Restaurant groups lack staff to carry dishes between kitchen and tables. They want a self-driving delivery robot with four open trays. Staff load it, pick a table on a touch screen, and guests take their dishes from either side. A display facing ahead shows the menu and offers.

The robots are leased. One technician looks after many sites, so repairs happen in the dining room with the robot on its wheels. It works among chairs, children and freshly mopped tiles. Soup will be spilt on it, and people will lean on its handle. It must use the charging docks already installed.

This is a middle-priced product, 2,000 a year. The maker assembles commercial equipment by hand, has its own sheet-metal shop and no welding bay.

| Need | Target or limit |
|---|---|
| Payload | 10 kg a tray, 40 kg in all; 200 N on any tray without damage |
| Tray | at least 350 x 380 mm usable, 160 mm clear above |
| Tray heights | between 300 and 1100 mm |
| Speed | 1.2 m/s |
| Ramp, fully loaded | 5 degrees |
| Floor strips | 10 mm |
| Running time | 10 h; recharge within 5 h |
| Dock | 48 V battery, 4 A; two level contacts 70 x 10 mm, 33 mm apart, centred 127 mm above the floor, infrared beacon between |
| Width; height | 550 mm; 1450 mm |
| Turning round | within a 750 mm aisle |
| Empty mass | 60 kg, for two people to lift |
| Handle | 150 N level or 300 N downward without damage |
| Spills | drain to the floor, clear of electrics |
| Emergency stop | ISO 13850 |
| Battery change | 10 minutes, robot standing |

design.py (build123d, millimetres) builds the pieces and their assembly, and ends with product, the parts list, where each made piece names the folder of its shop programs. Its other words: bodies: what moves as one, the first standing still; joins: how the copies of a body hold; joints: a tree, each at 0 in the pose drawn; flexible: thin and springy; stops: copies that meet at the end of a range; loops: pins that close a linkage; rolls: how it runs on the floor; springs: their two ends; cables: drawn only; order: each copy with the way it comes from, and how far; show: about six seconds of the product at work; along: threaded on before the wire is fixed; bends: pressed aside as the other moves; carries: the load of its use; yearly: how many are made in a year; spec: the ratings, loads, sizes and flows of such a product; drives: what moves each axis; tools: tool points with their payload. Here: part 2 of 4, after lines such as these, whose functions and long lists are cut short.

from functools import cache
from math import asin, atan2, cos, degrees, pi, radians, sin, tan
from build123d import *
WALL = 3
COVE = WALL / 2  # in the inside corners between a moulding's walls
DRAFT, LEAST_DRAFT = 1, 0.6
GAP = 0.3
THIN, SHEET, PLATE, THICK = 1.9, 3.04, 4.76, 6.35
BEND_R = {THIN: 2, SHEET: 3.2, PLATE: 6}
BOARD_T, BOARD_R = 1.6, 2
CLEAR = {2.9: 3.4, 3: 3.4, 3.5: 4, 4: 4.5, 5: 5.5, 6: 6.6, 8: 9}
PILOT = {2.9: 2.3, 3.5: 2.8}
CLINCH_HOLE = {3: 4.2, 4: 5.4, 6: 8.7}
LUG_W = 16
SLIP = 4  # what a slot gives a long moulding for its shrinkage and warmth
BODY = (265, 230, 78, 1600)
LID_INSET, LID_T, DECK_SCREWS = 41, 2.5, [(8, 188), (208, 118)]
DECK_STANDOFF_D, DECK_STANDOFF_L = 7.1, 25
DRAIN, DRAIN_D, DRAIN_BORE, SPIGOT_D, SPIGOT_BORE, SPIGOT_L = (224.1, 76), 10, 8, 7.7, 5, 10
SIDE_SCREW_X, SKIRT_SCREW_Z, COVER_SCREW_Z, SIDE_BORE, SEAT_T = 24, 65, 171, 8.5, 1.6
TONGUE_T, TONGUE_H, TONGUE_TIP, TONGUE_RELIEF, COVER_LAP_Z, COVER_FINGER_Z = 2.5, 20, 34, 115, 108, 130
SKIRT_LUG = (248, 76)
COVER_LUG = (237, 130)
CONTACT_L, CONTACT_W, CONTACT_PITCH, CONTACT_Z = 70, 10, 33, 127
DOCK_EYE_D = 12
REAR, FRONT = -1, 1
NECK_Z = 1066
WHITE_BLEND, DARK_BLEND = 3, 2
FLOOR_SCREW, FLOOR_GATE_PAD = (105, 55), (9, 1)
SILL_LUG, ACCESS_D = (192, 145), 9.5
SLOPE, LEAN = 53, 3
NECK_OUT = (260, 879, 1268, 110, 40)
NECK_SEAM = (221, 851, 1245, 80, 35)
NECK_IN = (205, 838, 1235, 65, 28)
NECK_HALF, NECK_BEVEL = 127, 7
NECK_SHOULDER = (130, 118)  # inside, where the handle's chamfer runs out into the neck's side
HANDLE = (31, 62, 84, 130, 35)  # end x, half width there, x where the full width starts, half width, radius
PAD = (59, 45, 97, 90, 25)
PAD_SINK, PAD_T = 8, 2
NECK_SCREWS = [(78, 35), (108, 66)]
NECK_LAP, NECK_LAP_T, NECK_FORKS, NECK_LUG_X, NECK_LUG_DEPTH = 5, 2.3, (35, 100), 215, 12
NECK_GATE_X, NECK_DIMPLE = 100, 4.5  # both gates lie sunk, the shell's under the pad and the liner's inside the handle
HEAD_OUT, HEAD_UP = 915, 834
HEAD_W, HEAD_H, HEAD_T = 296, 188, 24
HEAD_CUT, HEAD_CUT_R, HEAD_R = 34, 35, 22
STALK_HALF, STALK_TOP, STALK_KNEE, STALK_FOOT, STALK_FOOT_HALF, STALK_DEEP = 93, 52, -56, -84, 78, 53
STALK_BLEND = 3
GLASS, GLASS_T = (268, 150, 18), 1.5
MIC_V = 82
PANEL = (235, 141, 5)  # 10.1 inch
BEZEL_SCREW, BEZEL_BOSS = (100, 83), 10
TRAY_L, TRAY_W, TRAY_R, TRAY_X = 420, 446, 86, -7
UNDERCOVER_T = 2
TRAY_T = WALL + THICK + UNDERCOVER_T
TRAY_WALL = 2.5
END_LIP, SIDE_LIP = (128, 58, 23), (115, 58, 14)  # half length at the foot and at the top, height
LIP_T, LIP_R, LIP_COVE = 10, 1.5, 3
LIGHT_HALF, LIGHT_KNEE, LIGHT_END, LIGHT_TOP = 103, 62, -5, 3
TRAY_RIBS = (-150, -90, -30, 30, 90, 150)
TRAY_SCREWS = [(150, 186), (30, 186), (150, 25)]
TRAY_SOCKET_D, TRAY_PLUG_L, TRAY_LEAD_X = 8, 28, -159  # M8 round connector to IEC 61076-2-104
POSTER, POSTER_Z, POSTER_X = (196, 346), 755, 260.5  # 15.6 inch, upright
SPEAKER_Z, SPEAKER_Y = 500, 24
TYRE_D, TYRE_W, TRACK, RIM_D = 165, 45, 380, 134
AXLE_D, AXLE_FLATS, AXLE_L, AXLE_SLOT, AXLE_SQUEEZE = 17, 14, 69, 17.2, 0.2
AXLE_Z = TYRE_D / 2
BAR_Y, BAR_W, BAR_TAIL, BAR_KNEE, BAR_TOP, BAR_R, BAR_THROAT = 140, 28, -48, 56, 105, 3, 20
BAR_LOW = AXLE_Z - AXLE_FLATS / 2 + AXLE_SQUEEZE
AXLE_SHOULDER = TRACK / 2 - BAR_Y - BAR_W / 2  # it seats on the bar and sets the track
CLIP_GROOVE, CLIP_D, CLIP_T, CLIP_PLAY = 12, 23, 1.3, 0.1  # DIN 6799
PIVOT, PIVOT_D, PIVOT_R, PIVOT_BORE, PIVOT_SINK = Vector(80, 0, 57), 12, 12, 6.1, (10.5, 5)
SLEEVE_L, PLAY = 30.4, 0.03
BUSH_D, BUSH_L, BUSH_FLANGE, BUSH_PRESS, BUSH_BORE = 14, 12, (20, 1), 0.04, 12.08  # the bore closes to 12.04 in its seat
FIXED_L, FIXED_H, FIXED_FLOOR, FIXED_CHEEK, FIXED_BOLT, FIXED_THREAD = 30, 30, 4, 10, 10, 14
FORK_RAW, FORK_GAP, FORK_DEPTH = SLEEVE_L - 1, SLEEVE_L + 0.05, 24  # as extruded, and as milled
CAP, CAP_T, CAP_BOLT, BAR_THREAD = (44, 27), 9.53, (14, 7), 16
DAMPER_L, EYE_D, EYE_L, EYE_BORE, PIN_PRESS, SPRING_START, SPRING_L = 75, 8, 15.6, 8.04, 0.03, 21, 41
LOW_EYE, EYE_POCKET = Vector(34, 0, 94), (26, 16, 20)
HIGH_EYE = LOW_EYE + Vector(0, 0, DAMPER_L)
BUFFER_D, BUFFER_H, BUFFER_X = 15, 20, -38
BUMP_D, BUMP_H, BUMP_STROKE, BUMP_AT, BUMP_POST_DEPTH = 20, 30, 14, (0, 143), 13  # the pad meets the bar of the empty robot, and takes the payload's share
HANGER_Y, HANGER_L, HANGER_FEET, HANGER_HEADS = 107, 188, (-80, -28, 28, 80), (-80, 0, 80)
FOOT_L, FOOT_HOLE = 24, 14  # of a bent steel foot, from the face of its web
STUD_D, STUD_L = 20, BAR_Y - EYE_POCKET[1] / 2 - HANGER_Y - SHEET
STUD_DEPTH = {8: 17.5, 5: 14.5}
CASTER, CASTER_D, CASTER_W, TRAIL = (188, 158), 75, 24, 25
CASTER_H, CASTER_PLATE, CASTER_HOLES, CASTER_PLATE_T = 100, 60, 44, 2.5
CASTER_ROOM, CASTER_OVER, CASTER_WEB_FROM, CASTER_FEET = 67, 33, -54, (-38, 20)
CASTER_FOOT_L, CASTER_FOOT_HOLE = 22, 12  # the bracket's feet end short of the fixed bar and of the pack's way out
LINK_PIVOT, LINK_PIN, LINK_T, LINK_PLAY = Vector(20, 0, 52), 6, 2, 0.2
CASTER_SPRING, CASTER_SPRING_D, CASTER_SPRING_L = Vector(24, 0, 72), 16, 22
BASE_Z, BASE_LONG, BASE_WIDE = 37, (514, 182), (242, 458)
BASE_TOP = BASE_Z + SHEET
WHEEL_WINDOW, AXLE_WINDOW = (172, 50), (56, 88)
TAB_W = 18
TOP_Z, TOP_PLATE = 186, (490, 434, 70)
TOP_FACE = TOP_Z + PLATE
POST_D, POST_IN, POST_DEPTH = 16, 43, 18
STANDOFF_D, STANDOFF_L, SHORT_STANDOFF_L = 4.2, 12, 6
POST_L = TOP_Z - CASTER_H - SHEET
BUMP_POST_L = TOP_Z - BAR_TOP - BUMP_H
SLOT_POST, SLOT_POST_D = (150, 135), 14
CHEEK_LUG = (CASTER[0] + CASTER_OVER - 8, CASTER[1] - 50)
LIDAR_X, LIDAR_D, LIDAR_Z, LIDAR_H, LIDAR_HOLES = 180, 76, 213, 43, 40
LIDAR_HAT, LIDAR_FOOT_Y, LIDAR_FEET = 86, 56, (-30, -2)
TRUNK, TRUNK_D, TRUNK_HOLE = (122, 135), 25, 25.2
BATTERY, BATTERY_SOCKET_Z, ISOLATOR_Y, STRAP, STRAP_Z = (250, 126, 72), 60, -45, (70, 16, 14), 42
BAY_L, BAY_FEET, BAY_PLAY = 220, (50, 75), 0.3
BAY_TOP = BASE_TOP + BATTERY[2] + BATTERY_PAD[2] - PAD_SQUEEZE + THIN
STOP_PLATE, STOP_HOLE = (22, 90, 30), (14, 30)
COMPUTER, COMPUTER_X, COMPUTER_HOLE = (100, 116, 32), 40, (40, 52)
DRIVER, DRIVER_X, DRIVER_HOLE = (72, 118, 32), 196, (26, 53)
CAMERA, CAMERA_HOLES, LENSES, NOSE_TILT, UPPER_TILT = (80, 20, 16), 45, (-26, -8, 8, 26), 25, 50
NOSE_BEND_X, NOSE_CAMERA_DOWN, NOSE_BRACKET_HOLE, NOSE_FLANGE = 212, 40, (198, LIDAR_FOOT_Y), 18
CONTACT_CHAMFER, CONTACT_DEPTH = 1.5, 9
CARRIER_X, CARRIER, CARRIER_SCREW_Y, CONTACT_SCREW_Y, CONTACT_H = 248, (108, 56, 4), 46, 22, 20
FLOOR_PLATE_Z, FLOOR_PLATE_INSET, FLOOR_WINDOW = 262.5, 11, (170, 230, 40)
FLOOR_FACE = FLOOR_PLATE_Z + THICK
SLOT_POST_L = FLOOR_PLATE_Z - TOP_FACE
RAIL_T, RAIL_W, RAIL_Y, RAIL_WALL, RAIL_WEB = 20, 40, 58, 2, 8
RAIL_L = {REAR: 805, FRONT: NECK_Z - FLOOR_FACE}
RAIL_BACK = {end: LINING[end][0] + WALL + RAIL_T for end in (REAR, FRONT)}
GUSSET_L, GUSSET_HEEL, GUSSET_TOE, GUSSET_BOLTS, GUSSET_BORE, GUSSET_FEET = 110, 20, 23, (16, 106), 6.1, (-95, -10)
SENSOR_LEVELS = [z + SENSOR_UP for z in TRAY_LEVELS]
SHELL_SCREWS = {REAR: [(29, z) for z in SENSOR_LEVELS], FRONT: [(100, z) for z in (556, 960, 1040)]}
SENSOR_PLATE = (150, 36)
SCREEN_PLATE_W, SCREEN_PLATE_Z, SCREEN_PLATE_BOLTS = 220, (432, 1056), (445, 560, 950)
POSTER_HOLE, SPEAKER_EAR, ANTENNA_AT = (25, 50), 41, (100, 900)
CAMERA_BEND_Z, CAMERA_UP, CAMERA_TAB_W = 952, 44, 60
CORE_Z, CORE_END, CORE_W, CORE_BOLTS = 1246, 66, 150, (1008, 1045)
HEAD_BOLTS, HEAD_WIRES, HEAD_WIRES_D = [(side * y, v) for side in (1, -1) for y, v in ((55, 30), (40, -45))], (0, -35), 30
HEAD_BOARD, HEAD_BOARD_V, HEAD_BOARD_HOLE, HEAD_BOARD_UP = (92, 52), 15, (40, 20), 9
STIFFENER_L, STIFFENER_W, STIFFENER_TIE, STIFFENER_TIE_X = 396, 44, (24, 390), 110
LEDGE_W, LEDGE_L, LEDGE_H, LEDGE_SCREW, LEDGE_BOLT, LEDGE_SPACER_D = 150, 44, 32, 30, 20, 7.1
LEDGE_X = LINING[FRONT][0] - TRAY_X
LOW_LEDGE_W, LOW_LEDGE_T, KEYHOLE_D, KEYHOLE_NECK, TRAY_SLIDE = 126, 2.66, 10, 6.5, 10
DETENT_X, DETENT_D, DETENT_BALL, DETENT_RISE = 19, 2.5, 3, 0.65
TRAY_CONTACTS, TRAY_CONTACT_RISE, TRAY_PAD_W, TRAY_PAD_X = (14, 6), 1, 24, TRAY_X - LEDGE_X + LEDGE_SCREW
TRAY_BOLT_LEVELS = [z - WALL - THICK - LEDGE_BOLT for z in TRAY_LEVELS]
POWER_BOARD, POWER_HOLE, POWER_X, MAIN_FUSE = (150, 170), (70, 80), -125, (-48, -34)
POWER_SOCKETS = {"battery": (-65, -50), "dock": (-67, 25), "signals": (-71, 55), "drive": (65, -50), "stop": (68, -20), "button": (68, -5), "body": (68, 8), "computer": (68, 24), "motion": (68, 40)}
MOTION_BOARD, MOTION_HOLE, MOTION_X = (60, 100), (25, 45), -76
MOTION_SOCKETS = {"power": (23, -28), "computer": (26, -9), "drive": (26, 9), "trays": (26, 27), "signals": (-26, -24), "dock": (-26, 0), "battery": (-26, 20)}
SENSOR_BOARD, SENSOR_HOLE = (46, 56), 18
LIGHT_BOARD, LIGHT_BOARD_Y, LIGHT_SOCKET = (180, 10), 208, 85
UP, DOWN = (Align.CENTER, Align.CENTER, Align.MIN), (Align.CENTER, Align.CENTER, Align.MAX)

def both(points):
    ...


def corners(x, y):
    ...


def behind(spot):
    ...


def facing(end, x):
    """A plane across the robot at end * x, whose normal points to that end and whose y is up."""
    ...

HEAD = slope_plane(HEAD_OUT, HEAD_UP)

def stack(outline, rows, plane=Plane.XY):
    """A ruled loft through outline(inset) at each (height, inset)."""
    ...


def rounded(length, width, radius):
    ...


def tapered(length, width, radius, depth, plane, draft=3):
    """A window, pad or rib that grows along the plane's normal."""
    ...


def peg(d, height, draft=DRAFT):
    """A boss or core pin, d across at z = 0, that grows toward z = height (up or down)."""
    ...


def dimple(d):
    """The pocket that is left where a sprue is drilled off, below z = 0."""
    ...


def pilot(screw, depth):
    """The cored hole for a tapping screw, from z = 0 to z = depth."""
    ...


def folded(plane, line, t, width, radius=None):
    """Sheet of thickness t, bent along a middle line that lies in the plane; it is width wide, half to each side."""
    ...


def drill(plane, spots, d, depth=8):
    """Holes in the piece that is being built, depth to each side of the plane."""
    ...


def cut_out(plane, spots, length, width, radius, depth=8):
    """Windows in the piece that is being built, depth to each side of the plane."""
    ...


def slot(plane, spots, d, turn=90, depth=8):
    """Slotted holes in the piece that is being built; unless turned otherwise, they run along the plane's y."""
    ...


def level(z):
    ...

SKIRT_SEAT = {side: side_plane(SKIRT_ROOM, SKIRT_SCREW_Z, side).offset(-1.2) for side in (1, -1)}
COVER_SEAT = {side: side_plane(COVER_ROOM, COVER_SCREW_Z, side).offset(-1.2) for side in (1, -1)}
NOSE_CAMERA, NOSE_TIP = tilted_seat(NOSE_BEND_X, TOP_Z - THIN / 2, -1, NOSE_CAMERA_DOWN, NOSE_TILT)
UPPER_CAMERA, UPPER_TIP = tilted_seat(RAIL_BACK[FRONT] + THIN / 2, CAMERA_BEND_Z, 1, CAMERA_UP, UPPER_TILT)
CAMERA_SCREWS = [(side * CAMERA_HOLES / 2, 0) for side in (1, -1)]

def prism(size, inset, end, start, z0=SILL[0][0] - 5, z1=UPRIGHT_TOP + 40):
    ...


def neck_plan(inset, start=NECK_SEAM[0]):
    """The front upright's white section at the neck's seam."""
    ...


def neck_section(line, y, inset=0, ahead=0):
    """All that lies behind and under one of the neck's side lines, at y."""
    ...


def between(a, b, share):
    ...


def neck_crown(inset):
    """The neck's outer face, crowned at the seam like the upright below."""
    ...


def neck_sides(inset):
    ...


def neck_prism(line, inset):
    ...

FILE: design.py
def handle_plan(size, front=BODY[0] + 20):
    def outline(inset):
        x, narrow, knee, half, radius = size
        with BuildSketch() as sketch:
            Polygon((x, narrow), (x, -narrow), (knee, -half), (front, -half), (front, half), (knee, half), align=None)
            if inset:
                offset(amount=-inset, kind=Kind.INTERSECTION)
            fillet(sketch.vertices().sort_by(Axis.X)[:4], radius - inset)
        return sketch.face()

    return outline


def stalk_outline(inset):
    with BuildSketch() as sketch:
        right = [(STALK_FOOT_HALF - inset / 2, STALK_FOOT + inset), (STALK_HALF - inset, STALK_KNEE + inset / 4), (STALK_HALF - inset, STALK_TOP - inset)]
        Polygon(*right, *[(-x, y) for x, y in right[::-1]], align=None)
        fillet(sketch.vertices(), 4)
    return sketch.face()


def stalk(inset, floor=0, top=0):
    return stack(stalk_outline, [(floor - STALK_DEEP, inset + 2), (top, inset)], HEAD)


def pad_recess(grow):
    top = NECK_OUT[2]
    with BuildPart() as recess:
        add(stack(handle_plan(PAD, 180), [(top - 60, 1.5 - grow), (top - PAD_SINK + 1, -grow), (top + 2, -grow - 6)]))
        if grow:  # inside the shell, its walls end square at the corners of the stalk's window
            fillet(recess.edges().filter_by(Plane.XY).group_by(Axis.Z)[1], WALL)
            split(bisect_by=Plane(HEAD.from_local_coords((0, STALK_TOP - 1, 0)), z_dir=HEAD.y_dir))
        add(neck_prism(NECK_OUT, PAD_SINK + grow), mode=Mode.SUBTRACT)
    return recess.part


def neck_creases(solid):
    """The edges along which the neck's bevelled sides begin."""
    middles = {edge: edge @ 0.5 for edge in solid.edges()}
    return [edge for edge, p in middles.items() if abs(abs(p.Y) - NECK_HALF + NECK_BEVEL) < 1.5 and p.X > 5 and p.Z > NECK_Z - 5]


def neck_body(inset):
    seam, top = NECK_SEAM[2], NECK_OUT[2]
    rows = [(NECK_Z - 20, inset - 3), (seam - 4, inset - 1), (top - 8 - inset / 2, inset + 5), (top + 2 - inset / 2, inset + 16)]
    with BuildPart() as solid:
        add(neck_crown(inset))
        add(neck_sides(inset), mode=Mode.INTERSECT)
        if not inset:
            fillet(neck_creases(solid), WHITE_BLEND)
        add(stack(handle_plan(HANDLE), rows), mode=Mode.INTERSECT)
    return solid.part


def sharp_edges(room, skin):
    """The edges of a room in the neck that lie in that skin, and at which its walls turn by more than 35 degrees."""
    normals = {}
    for face in room.faces():
        for edge in face.edges():
            normals.setdefault(edge, []).append(face.normal_at(edge @ 0.5))
    return [edge for edge, pair in normals.items() if pair[0].get_angle(pair[-1]) > 35 and (edge @ 0.5).Z > NECK_Z and skin.distance_to(edge @ 0.5) < 0.05]


def neck_room():
    """The room inside the neck shell, coved along its sides and round the pad's recess."""
    with BuildPart() as room:
        add(neck_body(WALL))
        add(pad_recess(WALL), mode=Mode.SUBTRACT)
        fillet([room.edges().sort_by_distance((x, y, NECK_OUT[2] - 2 * WALL))[0] for x, y in both([NECK_SHOULDER])], WALL)
        fillet(sharp_edges(room.part, neck_crown(WALL).shell()), COVE)
    return room.part


def neck_forks():
    """Ribs inside the neck shell, whose tips reach down behind the front shell's tongue"""
    slot, top = WALL + GAP + NECK_LAP_T, NECK_Z + NECK_LAP + 1
    with BuildPart() as ribs:
        for y in [side * fork for fork in NECK_FORKS for side in (1, -1)]:
            add(tapered(8, 1.2, 0.4, 70, Plane((BODY[0] - y * y / (2 * BODY[3]) - 5, y, NECK_Z + 0.5)), LEAST_DRAFT))
        add(neck_crown(WALL / 2), mode=Mode.INTERSECT)
        add(stack(neck_plan, [(NECK_Z, -1), (top, -1)]) - stack(neck_plan, [(NECK_Z, slot + 0.5), (top, slot + 0.1)]), mode=Mode.SUBTRACT)
    return ribs.solids()


def make_neck_shell():
    with BuildPart() as shell:
        add(neck_body(0))
        add(pad_recess(0), mode=Mode.SUBTRACT)
        add(neck_prism(NECK_SEAM, 0), mode=Mode.SUBTRACT)
        split(bisect_by=Plane.XY.offset(NECK_Z))
        add(neck_room(), mode=Mode.SUBTRACT)
        add(neck_forks())
        add(stalk(-0.5, -4), mode=Mode.SUBTRACT)
        with Locations((NECK_GATE_X, 0, NECK_OUT[2] - PAD_SINK)):
            add(dimple(NECK_DIMPLE), mode=Mode.SUBTRACT)
        with Locations(*[(x, y, CORE_Z + PLATE) for x, y in both(NECK_SCREWS)]):
            add(peg(12.5, 7.5))
            with Locations((0, 0, WALL)):
                add(peg(7.5, 12), mode=Mode.SUBTRACT)
            Cylinder(2, 10, mode=Mode.SUBTRACT)
    return shell.part


def neck_hollow(inset):
    """The open room under the neck liner, which widens along the liner's bevelled sides."""
    inner, outer = NECK_HALF - NECK_BEVEL - inset, NECK_HALF + NECK_BEVEL * 1.5 - inset
    beyond = between(NECK_IN, NECK_SEAM, 2.5)
    with BuildPart() as room:
        loft([neck_section(line, y, -inset) for line, y in ((beyond, -outer), (NECK_IN, -inner), (NECK_IN, inner), (beyond, outer))], ruled=True)
        if not inset:
            fillet(neck_creases(room), DARK_BLEND)
    return room.part


def make_neck_liner():
    def body(inset):
        rows = [(NECK_Z - 5 - inset, inset), (NECK_SEAM[2] + 3 + inset, inset)]
        x, narrow, knee, half, radius = HANDLE
        with BuildPart() as solid:
            add(neck_prism(NECK_SEAM, GAP - inset))
            add(stack(handle_plan((x, narrow, knee + 3, half + 4, radius)), [(NECK_Z - 20, inset + 5), (NECK_IN[2] - 3, inset + 5), (NECK_SEAM[2] + 6, inset - 1)]), mode=Mode.INTERSECT)
            add(neck_hollow(inset), mode=Mode.SUBTRACT)
            split(bisect_by=Plane.XY.offset(NECK_Z - inset))
        return solid.part

    room, floor = body(WALL), neck_prism(NECK_IN, -WALL).shell()
    knees = [room.edges().sort_by_distance((HANDLE[2], side * (HANDLE[3] - WALL), NECK_IN[2] + 2.5 * WALL))[0] for side in (1, -1)]
    room = room.fillet(WALL, knees)
    with BuildPart() as panel:
        add(body(0))
        add(room.fillet(COVE, sharp_edges(room, floor)), mode=Mode.SUBTRACT)
        with Locations((NECK_GATE_X, 0, NECK_IN[2] + WALL)):
            add(dimple(NECK_DIMPLE), mode=Mode.SUBTRACT)
        with Locations(*[(x, y, CORE_Z) for x, y in both(NECK_SCREWS)]):
            add(peg(7, NECK_IN[2] + 1 - CORE_Z))
            add(pilot(3.5, -9), mode=Mode.SUBTRACT)
        # two lugs hold its lower edge on the front rails' ends
        with BuildSketch(level(NECK_Z)), Locations(*both([(NECK_LUG_X - 1, RAIL_Y)])):
            Trapezoid(2 * LUG_W, LUG_W, 63, rotation=-90)
        extrude(amount=WALL, taper=3)
        drill(level(NECK_Z), both([(NECK_LUG_X, RAIL_Y)]), CLEAR[4])
    return panel.part


def make_handle_pad():
    top = NECK_OUT[2]
    with BuildPart() as pad:
        add(neck_prism(NECK_OUT, PAD_SINK - PAD_T))
        add(neck_prism(NECK_OUT, PAD_SINK), mode=Mode.SUBTRACT)
        add(stack(handle_plan(PAD, 180), [(top - 60, 1), (top, 1)]), mode=Mode.INTERSECT)
        split(bisect_by=Plane(HEAD.from_local_coords((0, STALK_TOP, 0)), z_dir=HEAD.y_dir))
    return pad.part


def head_outline(inset):
    x, y, cut = HEAD_W / 2 - inset, HEAD_H / 2 - inset, HEAD_CUT - 0.6 * inset
    with BuildSketch() as sketch:
        Polygon((-x, -y), (x, -y), (x, y - cut), (x - cut, y), (cut - x, y), (-x, y - cut), align=None)
        fillet(sketch.vertices().sort_by(Axis.Y)[2:], HEAD_CUT_R - inset)
        fillet(sketch.vertices().sort_by(Axis.Y)[:2], HEAD_R - inset)
    return sketch.face()


def coved(room, face):
    """A room in the head, rounded along its floor (0) or its ceiling (-1)."""
    return room.fillet(COVE, room.faces().sort_by(HEAD.location.z_axis)[face].edges())


def make_head_back():
    floor = HEAD.offset(WALL - STALK_DEEP)
    with BuildPart() as back:
        add(stack(head_outline, [(-2.5, 1.5), (0, 0.5)], HEAD))
        add(stalk(0))
        fillet(back.edges(Select.NEW), STALK_BLEND)
        add(coved(stalk(2.5, WALL, 1), 0), mode=Mode.SUBTRACT)
        # locating lip, bosses, bolt holes and cable way
        add(stack(head_outline, [(0, WALL + GAP), (2, WALL + 0.5)], HEAD) - stack(head_outline, [(-1, WALL + 2), (3, WALL + 1.7)], HEAD))
        board = [floor * Pos(x, y + HEAD_BOARD_V, HEAD_BOARD_UP) for x, y in corners(*HEAD_BOARD_HOLE)]
        bezel = [HEAD * Pos(x, y, BEZEL_BOSS) for x, y in corners(*BEZEL_SCREW)]
        with Locations(*board, *bezel):
            add(peg(6, -BEZEL_BOSS - 1))
            Cylinder(PILOT[2.9] / 2, 9, align=DOWN, mode=Mode.SUBTRACT)
        drill(floor, HEAD_BOLTS, CLEAR[5], 4)
        drill(floor, [HEAD_WIRES], HEAD_WIRES_D, 4)
    return back.part


def make_bezel():
    with BuildPart() as bezel:
        add(stack(head_outline, [(0, 0), (HEAD_T - 2, 0.6), (HEAD_T, 2.5)], HEAD))
        add(coved(stack(head_outline, [(-1, WALL), (HEAD_T - WALL - 0.5, WALL + 0.6)], HEAD), -1), mode=Mode.SUBTRACT)
        # glass recess, display window, microphone holes and screw wells
        add(tapered(GLASS[0] + 2 * GAP, GLASS[1] + 2 * GAP, GLASS[2], 3, HEAD.offset(HEAD_T - GLASS_T)), mode=Mode.SUBTRACT)
        add(tapered(PANEL[0] + 1, PANEL[1] + 1, 1.5, 6, HEAD.offset(HEAD_T - 5)), mode=Mode.SUBTRACT)
        drill(HEAD.offset(HEAD_T), [(30 * k - 45, MIC_V) for k in range(4)], 2, 4)
        with Locations(*[HEAD * Pos(x, y, BEZEL_BOSS) for x, y in corners(*BEZEL_SCREW)]):
            add(peg(10.5, HEAD_T - BEZEL_BOSS - 2.5))
            with Locations((0, 0, 2.5)):
                add(peg(6.5, 12), mode=Mode.SUBTRACT)
            Cylinder(CLEAR[2.9] / 2, 8, mode=Mode.SUBTRACT)
    return bezel.part


# ---------------------------------------------------------------- trays


def lip(size, reach, turn, inset):
    """A raised lip along the tray's edge, which lies reach from the middle."""
    foot, top, height = size
    run = (foot - top) / height
    with BuildPart() as ridge:
        with BuildSketch(Plane.YZ.offset(reach + 1)) as hump:
            Polygon((-foot - 2.2 * run, -2.2 - inset), (foot + 2.2 * run, -2.2 - inset), (top, height - inset), (-top, height - inset), align=None)
            fillet(hump.vertices().group_by(Axis.Y)[-1], 100)
        extrude(amount=-LIP_T - 4)
        split(bisect_by=Plane((reach - LIP_T + inset, 0, 0), z_dir=(1, 0, -0.1)))
        split(bisect_by=Plane((reach - inset, 0, -TRAY_T), z_dir=(-1, 0, -tan(radians(DRAFT)))))
        if not inset:
            fillet([e for e in ridge.edges() if e.center().Z > 0 and e.bounding_box().size.Y > 1], LIP_R)
            # a cove along its inner foot, which dies away with the lip
            with BuildSketch(Plane.XZ) as cove:
                with Locations((reach - LIP_T, 0)):
                    Polygon((-6, -1), (2, -1), (2, 6), (0.6, 6), (0, 0), (-6, 0), align=None)
                fillet(cove.vertices().sort_by_distance((reach - LIP_T, 0))[0], LIP_COVE)
            strip = extrude(amount=foot, both=True, mode=Mode.PRIVATE)
            add(strip & extrude(Pos(0, 0, -LIP_R - 0.1) * hump.sketch, -2 * LIP_T, mode=Mode.PRIVATE))
    return ridge.part.rotate(Axis.Z, turn)


def tray_body(inset):
    top, slope = -WALL if inset else 0, tan(radians(DRAFT))
    outline = rounded(TRAY_L, TRAY_W, TRAY_R)

    def block(high):
        return stack(outline, [(z, inset + (z + TRAY_T) * slope) for z in (-TRAY_T - inset, high)])

    with BuildPart() as solid:
        add(block(top))
        fillet(solid.edges().group_by(Axis.Z)[-1], COVE if inset else 2)
        add([lip(END_LIP, TRAY_L / 2, turn, inset) for turn in (0, 180)] + [lip(SIDE_LIP, TRAY_W / 2, turn, inset) for turn in (90, 270)])
    return solid.part


def light_outline(grow):
    with BuildSketch() as lens:
        right = [(LIGHT_HALF + grow, -TRAY_T - 5 * grow), (LIGHT_HALF - 1 + grow, LIGHT_END + grow), (LIGHT_KNEE, LIGHT_TOP + grow)]
        Polygon(*right, *[(-x, z) for x, z in right[::-1]], align=None)
        fillet(lens.vertices().group_by(Axis.Y)[1], 2)
        fillet(lens.vertices().group_by(Axis.Y)[-1], 80)
    return lens.face()


def tray_screws():
    return [spot for x, y in TRAY_SCREWS for spot in corners(x, y)]


def make_tray():
    under = level(UNDERCOVER_T - TRAY_T)
    inner, outer, reach = RAIL_Y - STIFFENER_W / 2 - 0.5, RAIL_Y + STIFFENER_W / 2 + 0.5, TRAY_SCREWS[0][1]
    with BuildPart() as tray:
        add(tray_body(0))
        add(tray_body(TRAY_WALL), mode=Mode.SUBTRACT)
        for side in (1, -1):
            extrude(Plane.XZ.offset(side * TRAY_W / 2) * light_outline(0.2), 4, both=True, mode=Mode.SUBTRACT)
        # ribs, bosses and the notches that centre it on its brackets
        add([tapered(1.5, 2 * inner, 0.5, THICK + 1, Plane(under * Pos(x, 0)), DRAFT) for x in TRAY_RIBS])
        add([tapered(1.5, reach - outer, 0.5, THICK + 1, Plane(under * Pos(x, side * (reach + outer) / 2)), DRAFT) for x in TRAY_RIBS for side in (1, -1)])
        with Locations(*[under * Pos(x, y) for x, y in tray_screws()]):
            add(peg(6, THICK + 1))
            add(pilot(2.9, 8), mode=Mode.SUBTRACT)
        with BuildSketch(facing(REAR, TRAY_L / 2), facing(FRONT, TRAY_L / 2)):
            with Locations((0, -TRAY_T)):
                Trapezoid(LEDGE_W + 6, 2 * UNDERCOVER_T + GAP, 60)
        extrude(amount=4, both=True, mode=Mode.SUBTRACT)
    return tray.part


def ledge_screws():
    return corners(LEDGE_X - LEDGE_SCREW, RAIL_Y)


def make_undercover():
    with BuildPart() as cover:
        extrude(rounded(TRAY_L, TRAY_W, TRAY_R)(TRAY_WALL + 0.5), UNDERCOVER_T)
        drill(Plane.XY, tray_screws(), CLEAR[2.9])
        cut_out(Plane.XY, [(LEDGE_X, 0), (-LEDGE_X, 0)], 2 * LEDGE_L + SLIP, LEDGE_W + 2, 4)
        drill(Plane.XY, [(TRAY_LEAD_X, 0)], 6.5)
    return cover.part


def make_diffuser():
    with BuildPart() as lens:
        extrude(light_outline(0), TRAY_WALL, dir=(0, 0, -1))
        guide = Plane((0, UNDERCOVER_T - TRAY_T + 2, -8.5))  # light guide toward the LEDs
        add(tapered(LIGHT_BOARD[0], 1.8, 0.5, 7, guide, DRAFT))
    return lens.part


# ---------------------------------------------------------------- suspension


def swing_until(z, x, stop_z):
    """How far a wheel bar lifts its wheel, in degrees, until its face at z meets a stop's edge."""
    reach = Vector(x, 0, stop_z) - PIVOT
    return degrees(atan2(reach.Z, -reach.X) - asin((z - PIVOT.Z) / reach.length))


BUMP = swing_until(BAR_TOP, BUMP_AT[0], BAR_TOP + BUMP_STROKE)
DROOP = swing_until(BAR_LOW, BUFFER_X - BUFFER_D / 2 + 1, BASE_TOP + BUFFER_H)
FIXED_HOLES = corners(FIXED_BOLT, (SLEEVE_L + FIXED_CHEEK) / 2)
FIXED_SPOTS = [(PIVOT.X + x, BAR_Y + y) for x, y in FIXED_HOLES]
FOOT_SPOTS = [(x, HANGER_Y - FOOT_HOLE) for x in HANGER_FEET]
HEAD_SPOTS = [(x, HANGER_Y + SHEET + FOOT_HOLE) for x in HANGER_HEADS]
CASTER_BOLTS = corners(CASTER_HOLES / 2, CASTER_HOLES / 2)


def fixed_bar_section():
    inner, outer = HANGER_Y + SHEET - BAR_Y, SLEEVE_L / 2 + FIXED_CHEEK
    with BuildSketch() as section:
        with Locations((inner, 0)):
            Rectangle(outer - inner, FIXED_H, align=Align.MIN)
        with Locations((0, FIXED_FLOOR)):
            Rectangle(FORK_RAW, FIXED_H, align=(Align.CENTER, Align.MIN), mode=Mode.SUBTRACT)
        fillet(section.vertices(), 1)
    return section.face()


def make_fixed_bar():
    """The fork that carries a wheel bar's pivot, in the corner between base plate and bracket. The bolt's head is sunk, clear of the tyre."""
    pivot = [(0, PIVOT.Z - BASE_TOP)]
    with BuildPart() as bar:
        extrude(Plane.YZ * fixed_bar_section(), FIXED_L / 2, both=True)
        with Locations((0, 0, FIXED_H)):
            Box(FIXED_L, FORK_GAP, FORK_DEPTH, align=DOWN, mode=Mode.SUBTRACT)
        drill(Plane.XZ, pivot, PIVOT_BORE, 2 * SLEEVE_L)
        drill(Plane.XZ.offset(-SLEEVE_L / 2 - FIXED_CHEEK), pivot, *PIVOT_SINK)
        drill(Plane.XY, FIXED_HOLES, 5, FIXED_THREAD)
    return bar.part


def on_bar(x, z):
    """A place in the side view, from the axle."""
    return x, z - AXLE_Z

def wheel_bar_outline():
    with BuildSketch() as outline:
        Polygon(on_bar(PIVOT.X, PIVOT.Z), *[on_bar(x, BAR_TOP - PIVOT_R) for x in (BAR_KNEE, LOW_EYE.X)], align=None)
        offset(amount=PIVOT_R)
        with Locations(on_bar(BAR_TAIL, BAR_LOW)):
            Rectangle(BAR_KNEE - BAR_TAIL, BAR_TOP - BAR_LOW, align=Align.MIN)
        fillet(outline.vertices().group_by(Axis.X)[0], BAR_R)
        fillet(outline.vertices().sort_by_distance(on_bar(LOW_EYE.X, BAR_LOW))[0], BAR_THROAT)
    return outline.face()


def make_wheel_bar():
    """About the axle, with y up."""

    def height(z):
        return Plane.XZ.offset(AXLE_Z - z)

    with BuildPart() as bar:
        extrude(wheel_bar_outline(), BAR_W / 2, both=True)
        with BuildSketch():
            Rectangle(AXLE_SLOT, AXLE_FLATS)
        extrude(amount=BAR_W, both=True, mode=Mode.SUBTRACT)
        cut_out(height(BAR_TOP), [(LOW_EYE.X, 0)], *EYE_POCKET[:2], 7, EYE_POCKET[2])
        drill(height(BAR_LOW), corners(*CAP_BOLT), 6, BAR_THREAD)
        drill(Plane.XY, [on_bar(LOW_EYE.X, LOW_EYE.Z)], EYE_D - PIN_PRESS, BAR_W)
        drill(Plane.XY, [on_bar(PIVOT.X, PIVOT.Z)], BUSH_D, BAR_W)
        chamfer(bar.edges(Select.LAST).filter_by(GeomType.CIRCLE), 0.5)
    return bar.part


def make_axle_cap():
    with BuildPart() as cap:
        with BuildSketch():
            RectangleRounded(*CAP, 5)
        extrude(amount=CAP_T)
        drill(Plane.XY, corners(*CAP_BOLT), CLEAR[6], CAP_T)
    return cap.part


def make_pivot_sleeve():
    with BuildPart() as sleeve:
        Cylinder((PIVOT_D - PLAY) / 2, SLEEVE_L, align=UP)
        chamfer(sleeve.edges().filter_by(GeomType.CIRCLE), 0.3)
        Hole(PIVOT_BORE / 2)
    return sleeve.part


def make_damper_stud():
    length = STUD_L + EYE_POCKET[1]
    with BuildPart() as stud:
        Cylinder(STUD_D / 2, STUD_L, align=UP)
        Cylinder((EYE_D - PLAY) / 2, length, align=UP)
        rims = stud.edges().filter_by(GeomType.CIRCLE).sort_by(Axis.Z)
        chamfer([rims[0], rims[-1]], 0.5)
        drill(Plane.XY, [(0, 0)], 8, STUD_DEPTH[8])
        drill(level(length), [(0, 0)], 5, STUD_DEPTH[5])
    return stud.part


def make_suspension_bracket():
    """Drawn for the left side, about its own middle; its holes are doubled so that it serves on the right too."""
    web = HANGER_Y + SHEET / 2
    low, high = BASE_TOP + SHEET / 2, TOP_Z - SHEET / 2
    side = Plane.XZ.offset(-web)
    with BuildPart() as bracket:
        add(folded(Plane.YZ, [(HANGER_Y - FOOT_L, low), (web, low), (web, high), (HANGER_Y + SHEET + FOOT_L, high)], SHEET, HANGER_L))
        drill(level(low), [(x, HANGER_Y - FOOT_HOLE) for x in HANGER_FEET], CLINCH_HOLE[6])
        drill(level(high), [(x, HANGER_Y + SHEET + FOOT_HOLE) for x in HANGER_HEADS], CLINCH_HOLE[6])
        for at, screw in ((HIGH_EYE, 8), (PIVOT, 6)):
            drill(side, [(way * at.X, at.Z) for way in (1, -1)], CLEAR[screw])
        cut_out(side, [(0, AXLE_Z + 15)], 110, 76, 15)
    return bracket.part


# ---------------------------------------------------------------- chassis frame

CASTER_FOOT = -CASTER_ROOM - SHEET - CASTER_FOOT_HOLE
CASTER_FOOT_HOLES = [spot for along in CASTER_FEET for spot in ((CASTER_FOOT, along), (along, CASTER_FOOT))]
POST = (CASTER[0] - POST_IN, CASTER[1] - POST_IN)
BASE_NUTS = corners(*BAY_FEET) + corners(BATTERY[0] / 2 + STOP_HOLE[0], STOP_HOLE[1]) + [(DRIVER_X + x, y) for x, y in corners(*DRIVER_HOLE)]
DECK_SPOTS = [spot for x, y in DECK_SCREWS for spot in corners(x, y)]
LIDAR_SCREWS = both([(x, LIDAR_FOOT_Y) for x in LIDAR_FEET])


def side_tabs(seats, z, t, reach, hole):
    """Tabs bent from a plate at z to the tongues behind the side screws."""
    for side, seat in seats.items():
        y, tip = seat.origin.Y - side * (TONGUE_T + t / 2), seat.origin.Z + (10 if seat.origin.Z > z else -10)
        add(folded(Plane.YZ.offset(SIDE_SCREW_X), [(side * (reach - 5), z + t / 2), (y, z + t / 2), (y, tip)], t, TAB_W))
        drill(seat, [(0, 0)], hole)


def make_base_plate():
    top = level(BASE_TOP)
    with BuildPart() as plate:
        with BuildSketch(level(BASE_Z)) as cross:
            Rectangle(*BASE_LONG)
            Rectangle(*BASE_WIDE)
            by_reach = cross.vertices().sort_by_distance((0, 0))
            fillet(by_reach[:4], 60)
            fillet([v for v in cross.vertices() if any(v.distance_to(far) < 0.01 for far in by_reach[4:])], 8)
        extrude(amount=SHEET)
        side_tabs(SKIRT_SEAT, BASE_Z, SHEET, BASE_WIDE[1] / 2, CLINCH_HOLE[4])
        cut_out(top, both([(0, TRACK / 2)]), *WHEEL_WINDOW, 12)
        cut_out(top, both([(0, (TRACK - WHEEL_WINDOW[1]) / 2 - 2)]), *AXLE_WINDOW, 8)  # a hub motor drops out through both
        drill(top, [spot for x, y in CASTER_FOOT_HOLES for spot in corners(CASTER[0] + x, CASTER[1] + y)] + both(FOOT_SPOTS), CLEAR[6])
        drill(top, both(FIXED_SPOTS), CLEAR[5])
        drill(top, both([(BUFFER_X, BAR_Y)]), CLEAR[4])
        drill(top, BASE_NUTS + both([SKIRT_LUG]), CLINCH_HOLE[4])
        drill(top, behind(SKIRT_LUG), 4)
        drill(top, corners(*DRAIN), DRAIN_D + 1)
    return plate.part


def make_caster_bracket():
    """About the swivel's axis; it is symmetric about its diagonal, so one piece serves all four corners."""
    web, low, high = -CASTER_ROOM - SHEET / 2, BASE_TOP + SHEET / 2, CASTER_H + SHEET / 2
    middle = (CASTER_OVER + CASTER_WEB_FROM) / 2
    leg = folded(Plane.XZ.offset(-middle), [(web - SHEET / 2 - CASTER_FOOT_L, low), (web, low), (web, high), (CASTER_OVER, high)], SHEET, CASTER_OVER - CASTER_WEB_FROM)
    cheek, drain = ((x - CASTER[0], y - CASTER[1]) for x, y in (CHEEK_LUG, DRAIN))
    with BuildPart() as bracket:
        add(leg)
        mirror(about=Plane((0, 0, 0), z_dir=(1, -1, 0)))
        upright = bracket.edges().filter_by(Axis.Z).group_by(Axis.Z)[-1]
        fillet([upright.sort_by_distance((at, at, high))[0] for at in (CASTER_OVER, CASTER_WEB_FROM)], 4)
        drill(level(low), CASTER_FOOT_HOLES, CLINCH_HOLE[6])
        drill(level(low), [drain, drain[::-1]], DRAIN_D + 2)
        drill(level(high), CASTER_BOLTS, CLINCH_HOLE[6])
        drill(level(high), [(-POST_IN, -POST_IN)], CLEAR[6])
        drill(level(high), [cheek, cheek[::-1]], CLINCH_HOLE[4])
        for plane in (Plane.YZ.offset(web), Plane.XZ.offset(-web)):
            cut_out(plane, [(middle, (low + high) / 2)], 50, 26, 10)
    return bracket.part


def post(d, length, thread, depth=POST_DEPTH):
    with BuildPart() as bar:
        Cylinder(d / 2, length, align=UP)
        chamfer(bar.edges().filter_by(GeomType.CIRCLE), 0.5)
        for z in (0, length):
            drill(level(z), [(0, 0)], thread, depth)
    return bar.part


def make_chassis_post():
    return post(POST_D, POST_L, 6)


def make_slot_post():
    return post(SLOT_POST_D, SLOT_POST_L, 8)


def make_bump_post():
    return post(POST_D, BUMP_POST_L, 4, BUMP_POST_DEPTH)


def make_top_plate():
    top = level(TOP_FACE)
    with BuildPart() as plate:
        with BuildSketch(level(TOP_Z)):
            RectangleRounded(*TOP_PLATE)
        extrude(amount=PLATE)
        side_tabs(COVER_SEAT, TOP_Z, PLATE, TOP_PLATE[1] / 2, 4)
        cut_out(top, [(32, 0)], 124, 180, 15)
        cut_out(top, corners(SLOT_POST[0], 185), 100, 36, 15)
        cut_out(top, [(LIDAR_X + LIDAR_D / 2, 0)], 2 * LIDAR_D + SLIP, LIDAR_HAT + 2 * (THIN + BEND_R[THIN] + GAP), 3)
        drill(top, corners(*DRAIN), DRAIN_D + 1)
        drill(top, [TRUNK], TRUNK_HOLE)
        drill(top, DECK_SPOTS, DECK_STANDOFF_D)
        drill(top, corners(*SLOT_POST), CLEAR[8])
        drill(top, corners(*POST) + both(HEAD_SPOTS), CLEAR[6])
        drill(top, both([BUMP_AT]), CLEAR[4])
        drill(top, [(POWER_X + x, y) for x, y in corners(*POWER_HOLE)], STANDOFF_D)
        drill(top, corners(*COVER_LUG) + both([NOSE_BRACKET_HOLE]) + [(LIDAR_X + x, y) for x, y in LIDAR_SCREWS], 4)
    return plate.part


def hat(z0, z1, inside, foot, length):
    """A top-hat section of thin sheet along x, from z0 under its feet to z1 on top."""
    right = [(foot, z0 + THIN / 2), ((inside + THIN) / 2, z0 + THIN / 2), ((inside + THIN) / 2, z1 - THIN / 2)]
    return folded(Plane.YZ, right + [(-y, z) for y, z in right[::-1]], THIN, length)


def make_battery_bay():
    with BuildPart() as bay:
        add(hat(BASE_TOP, BAY_TOP, BATTERY[1] + 2 * BAY_PLAY, BAY_FEET[1] + 7, BAY_L))
        drill(level(BASE_TOP), corners(*BAY_FEET), CLEAR[4])
        drill(level(BAY_TOP), [(COMPUTER_X + x, y) for x, y in corners(*COMPUTER_HOLE)], STANDOFF_D)
        drill(level(BAY_TOP), [(MOTION_X + x, y) for x, y in corners(*MOTION_HOLE)], STANDOFF_D)
        cut_out(Plane.XZ, [(x, (BASE_TOP + BAY_TOP) / 2) for x in (-52, 52)], 86, 42, 10, BATTERY[1])
    return bay.part


def make_battery_stop():
    foot, width, height = STOP_PLATE
    with BuildPart() as stop:
        add(folded(Plane.XZ, [(foot, THIN / 2), (THIN / 2, THIN / 2), (THIN / 2, height)], THIN, width))
        drill(Plane.XY, both([STOP_HOLE]), CLEAR[4])
    return stop.part


def make_lidar_bracket():
    """It hangs in the top plate's notch: with nose panel and camera off, four screws let the lidar down through the deck and out at the front."""
    with BuildPart() as bracket:
        add(hat(TOP_Z - THIN, LIDAR_Z, LIDAR_HAT, LIDAR_FOOT_Y + 7, LIDAR_D))
        cut_out(Plane.XZ, [(NOSE_BRACKET_HOLE[0] - LIDAR_X + NOSE_FLANGE / 2, TOP_Z - THIN)], 2 * NOSE_FLANGE + SLIP, 12, 1, LIDAR_HAT)
        drill(level(TOP_Z), LIDAR_SCREWS, CLEAR[4])
        drill(level(LIDAR_Z), corners(LIDAR_HOLES / 2, LIDAR_HOLES / 2), CLEAR[3])
        drill(level(LIDAR_Z), [(0, 0)], 24)
    return bracket.part


def make_camera_bracket():
    z = TOP_Z - THIN / 2
    with BuildPart() as bracket:
        add(folded(Plane.XZ, [(NOSE_BRACKET_HOLE[0], z), (NOSE_BEND_X, z), NOSE_TIP], THIN, CAMERA_TAB_W))
        with BuildSketch(level(TOP_Z)), Locations((NOSE_BRACKET_HOLE[0], 0)):
            RectangleRounded(NOSE_FLANGE, 2 * (LIDAR_FOOT_Y + 7), 3)
        extrude(amount=-THIN)
        drill(level(z), both([NOSE_BRACKET_HOLE]), CLEAR[4])
        drill(NOSE_CAMERA, CAMERA_SCREWS, CLEAR[3])
    return bracket.part


def make_contact():
    with BuildPart() as contact:
        with BuildSketch():
            SlotOverall(CONTACT_L, CONTACT_W)
        extrude(amount=CONTACT_H)
        chamfer(contact.edges().group_by(Axis.Z)[-1], CONTACT_CHAMFER)
        drill(Plane.XY, [(side * CONTACT_SCREW_Y, 0) for side in (1, 0, -1)], 4, CONTACT_DEPTH)
    return contact.part


def make_contact_carrier():
    with BuildPart() as carrier:
        with BuildSketch():
            RectangleRounded(*CARRIER[:2], 6)
        extrude(amount=CARRIER[2])
        drill(Plane.XY, corners(CONTACT_SCREW_Y, CONTACT_PITCH / 2) + [(side * CARRIER_SCREW_Y, 0) for side in (1, -1)], CLEAR[4])
        drill(Plane.XY, [(0, 0)], DOCK_EYE_D + 0.4)
        cut_out(Plane.XY, both([(0, CONTACT_PITCH / 2)]), 24, CONTACT_W, 3)  # the ring terminals lie on bare metal
    return carrier.part


# ---------------------------------------------------------------- upper frame

RAIL_X = {end: end * (RAIL_BACK[end] - RAIL_T / 2) for end in (REAR, FRONT)}
GUSSET_FOOT_Y = RAIL_W / 2 + SHEET + FOOT_HOLE
GUSSET_SPOTS = both([(RAIL_X[end] + end * x, RAIL_Y + side * GUSSET_FOOT_Y) for end, side in corners(1, 1) for x in GUSSET_FEET])
RAIL_HOLES = {REAR: TRAY_BOLT_LEVELS + SENSOR_LEVELS, FRONT: [*TRAY_BOLT_LEVELS, *SCREEN_PLATE_BOLTS, *CORE_BOLTS]}


def make_floor_plate():
    top = level(FLOOR_FACE)
    with BuildPart() as plate:
        add([prism(BODY, FLOOR_PLATE_INSET, end, 0, FLOOR_PLATE_Z, FLOOR_FACE) for end in (REAR, FRONT)])
        cut_out(top, corners(SILL_LUG[0] + 48, SILL_LUG[1]), 80, LUG_W + 4, 2)
        cut_out(top, [(0, 0)], *FLOOR_WINDOW)
        drill(top, [TRUNK], TRUNK_HOLE)
        drill(top, corners(*SLOT_POST), CLEAR[8])
        drill(top, GUSSET_SPOTS, CLINCH_HOLE[6])
        drill(top, corners(*SILL_LUG) + corners(*FLOOR_SCREW), 4)
    return plate.part


def rail_section():
    void = (RAIL_W - RAIL_WEB) / 2 - RAIL_WALL
    with BuildSketch() as section:
        RectangleRounded(RAIL_T, RAIL_W, 1.5)
        with GridLocations(0, void + RAIL_WEB, 1, 2):
            RectangleRounded(RAIL_T - 2 * RAIL_WALL, void, 2, mode=Mode.SUBTRACT)
    return section.face()


def rail(end):
    with BuildPart() as bar:
        extrude(rail_section(), RAIL_L[end])
        drill(Plane.YZ, [(0, z - FLOOR_FACE) for z in RAIL_HOLES[end]], 5, RAIL_T)
        drill(Plane.XZ, [(0, z) for z in GUSSET_BOLTS], GUSSET_BORE, RAIL_W)
        if end == FRONT:
            drill(level(RAIL_L[end]), [(NECK_LUG_X - RAIL_X[end], 0)], 4, NECK_LUG_DEPTH)
    return bar.part


def make_rear_rail():
    return rail(REAR)


def make_front_rail():
    return rail(FRONT)


def make_gusset():
    """About its rail's axis, with the toe toward -x."""
    web, top, edge = (RAIL_W + SHEET) / 2, GUSSET_BOLTS[1] + 12, RAIL_T / 2 - 0.5
    side = Plane.XZ.offset(-web)
    with BuildPart() as gusset:
        add(folded(Plane.YZ.offset((GUSSET_HEEL - GUSSET_L) / 2), [(web, top), (web, SHEET / 2), (web + SHEET / 2 + FOOT_L, SHEET / 2)], SHEET, GUSSET_L + GUSSET_HEEL))
        cut_out(side, [(-edge - GUSSET_L / 2, GUSSET_TOE + top / 2)], GUSSET_L, top, 2.5)
        drill(side, [(0, z) for z in GUSSET_BOLTS], GUSSET_BORE)
        drill(Plane.XY, [(x, GUSSET_FOOT_Y) for x in GUSSET_FEET], CLEAR[6])
    return gusset.part


def make_mirrored_gusset():
    return mirror(make_gusset(), Plane.XZ)


def make_sensor_plate():
    with BuildPart() as plate:
        with BuildSketch():
            RectangleRounded(*SENSOR_PLATE, 5)
        extrude(amount=THIN)
        for cut, y, d in ((drill, RAIL_Y, CLEAR[5]), (slot, SHELL_SCREWS[REAR][0][0], CLEAR[3.5]), (drill, SENSOR_HOLE, STANDOFF_D)):
            cut(Plane.XY, [(y, 0), (-y, 0)], d)
    return plate.part


def make_screen_plate():
    x, (low, high) = RAIL_BACK[FRONT], SCREEN_PLATE_Z
    face = facing(FRONT, x)

    def pairs(spots):
        return [(side * y, z) for y, z in spots for side in (1, -1)]

    with BuildPart() as plate:
        with BuildSketch(face):
            with Locations((0, (low + high) / 2)):
                RectangleRounded(SCREEN_PLATE_W, high - low, 8)
        extrude(amount=THIN)
        cut_out(face, [(0, high)], CAMERA[0] + 6, 2 * (high - CAMERA_BEND_Z + 6), 2)
        add(folded(Plane.XZ, [(x + THIN / 2, CAMERA_BEND_Z - 10), (x + THIN / 2, CAMERA_BEND_Z), UPPER_TIP], THIN, CAMERA_TAB_W))
        cut_out(face, pairs([(SCREEN_PLATE_W / 2, POSTER_Z)]), 64, 370, 15)
        cut_out(face, [(0, POSTER_Z + way * 120) for way in (1, -1)], 70, 110, 12)
        drill(face, pairs([(RAIL_Y, z) for z in SCREEN_PLATE_BOLTS + CORE_BOLTS]), CLEAR[5])
        drill(face, [(y, POSTER_Z + z) for y, z in corners(*POSTER_HOLE)], CLEAR[4])
        drill(face, pairs(SHELL_SCREWS[FRONT]) + [(y, SPEAKER_Z + z) for y, z in corners(SPEAKER_Y, SPEAKER_EAR)], CLINCH_HOLE[3])
        drill(face, pairs([(SPEAKER_Y, SPEAKER_Z)]), 16)
        drill(UPPER_CAMERA, CAMERA_SCREWS, CLEAR[3], 3)
    return plate.part


def make_head_bracket():
    """Rises from the front rails, carries the head on its slope, and ends as the handle's core."""
    a, x, top = radians(SLOPE), RAIL_BACK[FRONT] + THIN + PLATE / 2, CORE_Z + PLATE / 2
    out, low, seat = HEAD_OUT - STALK_DEEP - PLATE / 2, CORE_BOLTS[0] - 12, HEAD.offset(-STALK_DEEP)
    with BuildPart() as bracket:
        add(folded(Plane.XZ, [(x, low), (x, (out - x * sin(a)) / cos(a)), ((out - top * cos(a)) / sin(a), top), (CORE_END, top)], PLATE, CORE_W))
        cut_out(facing(FRONT, x), [(0, low)], CAMERA[0] + 6, 96, 5)
        cut_out(seat, [(0, HEAD_BOLTS[0][1])], 70, 70, 15)
        cut_out(seat, [(y, (out * sin(a) - NECK_LUG_X) / cos(a) - HEAD_UP) for y in (RAIL_Y, -RAIL_Y)], 9, 22, 4)  # for the driver of the neck liner's lower screws
        drill(facing(FRONT, x), [(y, z) for y in (RAIL_Y, -RAIL_Y) for z in CORE_BOLTS], CLEAR[5])
        drill(seat, HEAD_BOLTS, 5)
        drill(seat, [HEAD_WIRES], HEAD_WIRES_D + 4)
        drill(level(top), both(NECK_SCREWS), CLEAR[4])
    return bracket.part


def make_tray_bracket():
    """From the liner's face at x = 0 and the stiffener's underside at z = 0."""
    with BuildPart() as bracket:
        add(folded(Plane.XZ, [(-LEDGE_L, -SHEET / 2), (-SHEET / 2, -SHEET / 2), (-SHEET / 2, -LEDGE_H)], SHEET, LEDGE_W, 4))
        fillet([*bracket.edges().filter_by(Axis.Z).group_by(Axis.X)[0], *bracket.edges().filter_by(Axis.X).group_by(Axis.Z)[0]], 5)
        slot(Plane.XY, both([(-LEDGE_SCREW, RAIL_Y)]), CLEAR[4], 0)
        drill(Plane.YZ, [(y, -LEDGE_BOLT) for y in (RAIL_Y, -RAIL_Y)], LEDGE_SPACER_D)
        drill(Plane.YZ, [(0, -LEDGE_BOLT)], TRAY_SOCKET_D + 2 + SLIP)
    return bracket.part


def make_low_tray_bracket():
    """No hand fits under the lowest tray: its four studs drop through a keyhole and past an end of each shelf, and slide into the necks."""
    leg, shelf, shoulder = LOW_LEDGE_T / 2 - SHEET, -LOW_LEDGE_T / 2, 2 * (LEDGE_H - LEDGE_BOLT)
    with BuildPart() as bracket:
        add(folded(Plane.XZ, [(-LEDGE_L, shelf), (leg, shelf), (leg, -LEDGE_H)], LOW_LEDGE_T, LOW_LEDGE_W, 3))
        fillet(bracket.edges().filter_by(Axis.Z).group_by(Axis.X)[0], 5)
        with BuildSketch(Plane.YZ.offset(-SHEET)), Locations((0, -LEDGE_BOLT)):
            RectangleRounded(LEDGE_W, shoulder, 5)
        extrude(amount=LOW_LEDGE_T)
        drill(Plane.XY, both([(-LEDGE_SCREW, RAIL_Y - TRAY_SLIDE)]), KEYHOLE_D)
        cut_out(Plane.XY, both([(-LEDGE_SCREW, RAIL_Y)]), KEYHOLE_NECK, 2 * TRAY_SLIDE, 1)
        drill(Plane.XY, [(-DETENT_X, RAIL_Y)], 5)
        cut_out(Plane.XY, [(-LEDGE_SCREW, 0)], TRAY_CONTACTS[0] + GAP, TRAY_CONTACTS[1] + GAP, 1.5)
        drill(Plane.YZ, [(y, -LEDGE_BOLT) for y in (RAIL_Y, -RAIL_Y)], LEDGE_SPACER_D)
        drill(Plane.YZ, [(0, -LEDGE_BOLT)], TRAY_SOCKET_D + 2 + SLIP)
    return bracket.part


def make_tray_stiffener():
    with BuildPart() as ladder:
        with BuildSketch() as frame:
            with GridLocations(0, 2 * RAIL_Y, 1, 2):
                Rectangle(STIFFENER_L, STIFFENER_W)
            with GridLocations(2 * STIFFENER_TIE_X, 0, 2, 1):
                Rectangle(*STIFFENER_TIE)
            fillet(frame.vertices(), 5)
        extrude(amount=THICK)
        drill(Plane.XY, ledge_screws(), 4)
        drill(Plane.XY, corners(LEDGE_X - DETENT_X, RAIL_Y), DETENT_D)
    return ladder.part


# ---------------------------------------------------------------- circuit boards


def bare_board(size, holes=()):
    with BuildPart() as board:
        with BuildSketch():
            RectangleRounded(*size, BOARD_R)
        extrude(amount=BOARD_T)
        if holes:
            drill(Plane.XY, holes, 3.2)
    return board.part


def make_power_board():
    with BuildPart() as board:
        add(bare_board(POWER_BOARD, corners(*POWER_HOLE)))
        drill(Plane.XY, [MAIN_FUSE], 2.4)  # for the fuse holder's peg
    return board.part


def make_motion_board():
    return bare_board(MOTION_BOARD, corners(*MOTION_HOLE))


def make_sensor_board():
    return bare_board(SENSOR_BOARD, [(SENSOR_HOLE, 0), (-SENSOR_HOLE, 0)])


def make_light_board():
    return bare_board(LIGHT_BOARD)




def turned(*outline):
    """A solid of revolution about z, from (radius, z) corners."""
    with BuildPart() as solid:
        with BuildSketch(Plane.XZ):
            Polygon(*outline, align=None)
        revolve()
    return solid.part


def ring(bore, d, z0, z1):
    return turned((bore / 2, z0), (d / 2, z0), (d / 2, z1), (bore / 2, z1))


def make_hub_stator():
    """Hollow axle, spider and a stack of 27 wound teeth; z points outboard from the tyre's middle."""
    with BuildPart() as stator:
        add(turned((0, 10), (4.5, 10), (4.5, -AXLE_L), (AXLE_D / 2, -AXLE_L), (AXLE_D / 2, -11), (11, -11), (11, -2), (34, -2), (34, -12), (56, -12), (56, 12), (34, 12), (34, 2), (11, 2), (11, 8), (AXLE_D / 2, 8), (AXLE_D / 2, 18), (0, 18)))
        with PolarLocations(50, 27):
            Box(16, 3, 30, mode=Mode.SUBTRACT)
        with PolarLocations(48, 27, 180 / 27):
            Box(10, 6, 30)
        with Locations(*[(0, side * (AXLE_FLATS / 2 + 2), -AXLE_L) for side in (1, -1)]):
            Box(AXLE_D, 4, AXLE_L - AXLE_SHOULDER, align=UP, mode=Mode.SUBTRACT)
        with Locations((0, 0, -AXLE_SHOULDER - BAR_W - CLIP_PLAY)):
            add(ring(CLIP_GROOVE, CLIP_D, 0, -CLIP_T - 0.05), mode=Mode.SUBTRACT)
    return stator.part


def make_axle_clip():
    with BuildPart() as clip:
        with BuildSketch():
            Circle(CLIP_D / 2)
            Circle(CLIP_GROOVE / 2, mode=Mode.SUBTRACT)
            Polygon((0, -4.5), (CLIP_D / 2, -7), (CLIP_D / 2, 7), (0, 4.5), align=None, mode=Mode.SUBTRACT)
        extrude(amount=CLIP_T)
    return clip.part


def make_hub_rotor():
    with BuildPart() as rotor:
        add(turned((0, 22), (50, 22), (RIM_D / 2, 19), (RIM_D / 2, -18), (59.5, -18), (59.5, 17), (22, 17), (22, 8), (17.5, 8), (17.5, 18), (14, 18), (14, 19), (0, 19)))
        with PolarLocations(58.5, 30):
            Box(3.6, 10, 24)
    return rotor.part


def make_hub_cover():
    with BuildPart() as cover:
        add(turned((12, -26), (24, -26), (30, -21), (RIM_D / 2, -21), (RIM_D / 2, -18), (22, -18), (22, -11), (17.5, -11), (17.5, -21), (14, -21), (14, -22), (12, -22)))
        with Locations((0, 0, -21)), PolarLocations(62.5, 6):
            Cylinder(3.5, 2, align=DOWN)
    return cover.part


def make_tyre():
    rim, tread, half = RIM_D / 2, TYRE_D / 2, TYRE_W / 2
    with BuildPart() as tyre:
        with BuildSketch(Plane.XZ) as section:
            with BuildLine():
                Polyline((tread - 4, half), (rim, half - 3.5), (rim, 1.5 - half), (tread - 4, -half))
                ThreePointArc((tread - 4, -half), (tread, 0), (tread - 4, half))
            make_face()
            fillet(section.vertices().group_by(Axis.X)[-1], 7)
            with Locations((tread, 7), (tread, -7)):
                Rectangle(5, 2, mode=Mode.SUBTRACT)
        revolve()
    return tyre.part


def damper_eye(z):
    with Locations(Pos(0, 0, z) * Rot(90, 0, 0)):
        Cylinder(7, EYE_L)
        Cylinder(EYE_BORE / 2, EYE_L, mode=Mode.SUBTRACT)


def make_damper_body():
    with BuildPart() as body:
        add(turned((0, 5), (4.5, 5), (7.5, 10), (7.5, SPRING_START - 4), (13, SPRING_START - 4), (13, SPRING_START), (7.5, SPRING_START), (7.5, 46), (3.05, 46), (3.05, 12), (0, 12)))
        damper_eye(0)
    return body.part


def make_damper_rod():
    seat = SPRING_START + SPRING_L
    with BuildPart() as rod:
        add(turned((0, 26), (3, 26), (3, seat), (13, seat), (13, seat + 2), (4.5, seat + 3), (4.5, DAMPER_L - 5), (0, DAMPER_L - 5)))
        damper_eye(DAMPER_L)
    return rod.part


def make_bush():
    r, (flange, t) = (BUSH_D + BUSH_PRESS) / 2, BUSH_FLANGE
    return turned((BUSH_BORE / 2, t), (flange / 2, t), (flange / 2, 0), (r, 0), (r, 0.5 - BUSH_L), (r - 0.3, -BUSH_L), (BUSH_BORE / 2, -BUSH_L))


def make_buffer(d, height):
    return turned((0, -10), (2, -10), (2, 0), (d / 2, 0), (d / 2, height - 1), (d / 2 - 1, height), (0, height))


def make_caster_plate():
    with BuildPart() as plate:
        with BuildSketch(level(CASTER_H)):
            RectangleRounded(CASTER_PLATE, CASTER_PLATE, 6)
        extrude(amount=-CASTER_PLATE_T)
        add(turned((0, 82), (9, 82), (9, 84), (5, 84), (5, 91), (22, 91), (22, CASTER_H - 1), (0, CASTER_H - 1)))
        drill(level(CASTER_H), CASTER_BOLTS, CLEAR[6])
    return plate.part


LINK_HALF = CASTER_W / 2 + LINK_PLAY + LINK_T


# The tie bolt through a caster's spring, which preloads it and ends its stroke, is not drawn
def make_caster_fork():
    """The swivelling housing: the link's pin, and a front wall that seats the spring."""
    seat, inside, low = CASTER_SPRING.X + CASTER_SPRING_L, LINK_HALF + LINK_PLAY, LINK_PIVOT.Z - 8
    with BuildPart() as fork:
        with BuildSketch(Plane.XZ) as cheek:
            Polygon((-20, 86.6), (LINK_PIVOT.X - 6, low), (LINK_PIVOT.X + 6, low), (seat + LINK_T, CASTER_SPRING.Z - 11), (seat + LINK_T, 86.6), align=None)
            fillet(cheek.vertices().group_by(Axis.Y)[0], 6)
        extrude(amount=inside + LINK_T, both=True)
        with Locations((seat, 0, 84.1)):
            Box(100, 2 * inside, 80, align=(Align.MAX, Align.CENTER, Align.MAX), mode=Mode.SUBTRACT)
        add(ring(0, 46, 84.1, 90.9))
        drill(level(86), [(0, 0)], 10.1)
        with Locations(Pos(LINK_PIVOT) * Rot(90, 0, 0)):
            Cylinder(LINK_PIN / 2, 2 * (inside + LINK_T))
    return fork.part

def make_caster_link():
    """A bell crank: its long arms carry the wheel, and the plate between its short ones presses the spring."""
    axle, pivot = (-TRAIL, CASTER_D / 2), (LINK_PIVOT.X, LINK_PIVOT.Z)
    with BuildPart() as link:
        with BuildSketch(Plane.XZ):
            Polygon(axle, pivot, (CASTER_SPRING.X - 5, CASTER_SPRING.Z + 2), align=None)
            offset(amount=7)
        extrude(amount=LINK_HALF, both=True)
        Box(2 * CASTER_D, CASTER_W + 2 * LINK_PLAY, 2 * CASTER_H, mode=Mode.SUBTRACT)
        with Locations(CASTER_SPRING):
            Box(LINK_T, 2 * LINK_HALF, CASTER_SPRING_D, align=(Align.MAX, Align.CENTER, Align.CENTER))
        with Locations(Plane.XZ * Pos(*axle)):
            Cylinder(4, 2 * LINK_HALF)
        drill(Plane.XZ, [pivot], LINK_PIN + 0.1, CASTER_W)
    return link.part


def make_caster_wheel():
    with BuildPart() as wheel:
        Cylinder(CASTER_D / 2, CASTER_W)
        fillet(wheel.edges().filter_by(GeomType.CIRCLE), 5)
        add([ring(20, 54, side * (CASTER_W / 2 - 3), side * CASTER_W) for side in (1, -1)], mode=Mode.SUBTRACT)
        Hole(4.05)
    return wheel.part


def make_battery():
    """On its rear face: the power and data sockets, the isolating switch and a strap to draw it by."""
    back = -BATTERY[0] / 2
    with BuildPart() as pack:
        with BuildSketch(Plane((back, 0, STRAP_Z))):
            RectangleRounded(2 * STRAP[2], STRAP[0], 12)
            offset(amount=-1, mode=Mode.SUBTRACT)
        extrude(amount=STRAP[1] / 2, both=True)
        extrude(rounded(*BATTERY[:2], 5)(0), BATTERY[2])
        fillet([edge for k in (0, -1) for edge in pack.edges().group_by(Axis.Z)[k]], 4)
        for y, size in ((-POWER_SOCKETS["battery"][1], (12, 16, 9)), (MOTION_SOCKETS["battery"][1], (12, 10, 6)), (ISOLATOR_Y, (8, 21, 13))):
            with Locations((back, y, BATTERY_SOCKET_Z)):
                Box(*size)
    return pack.part
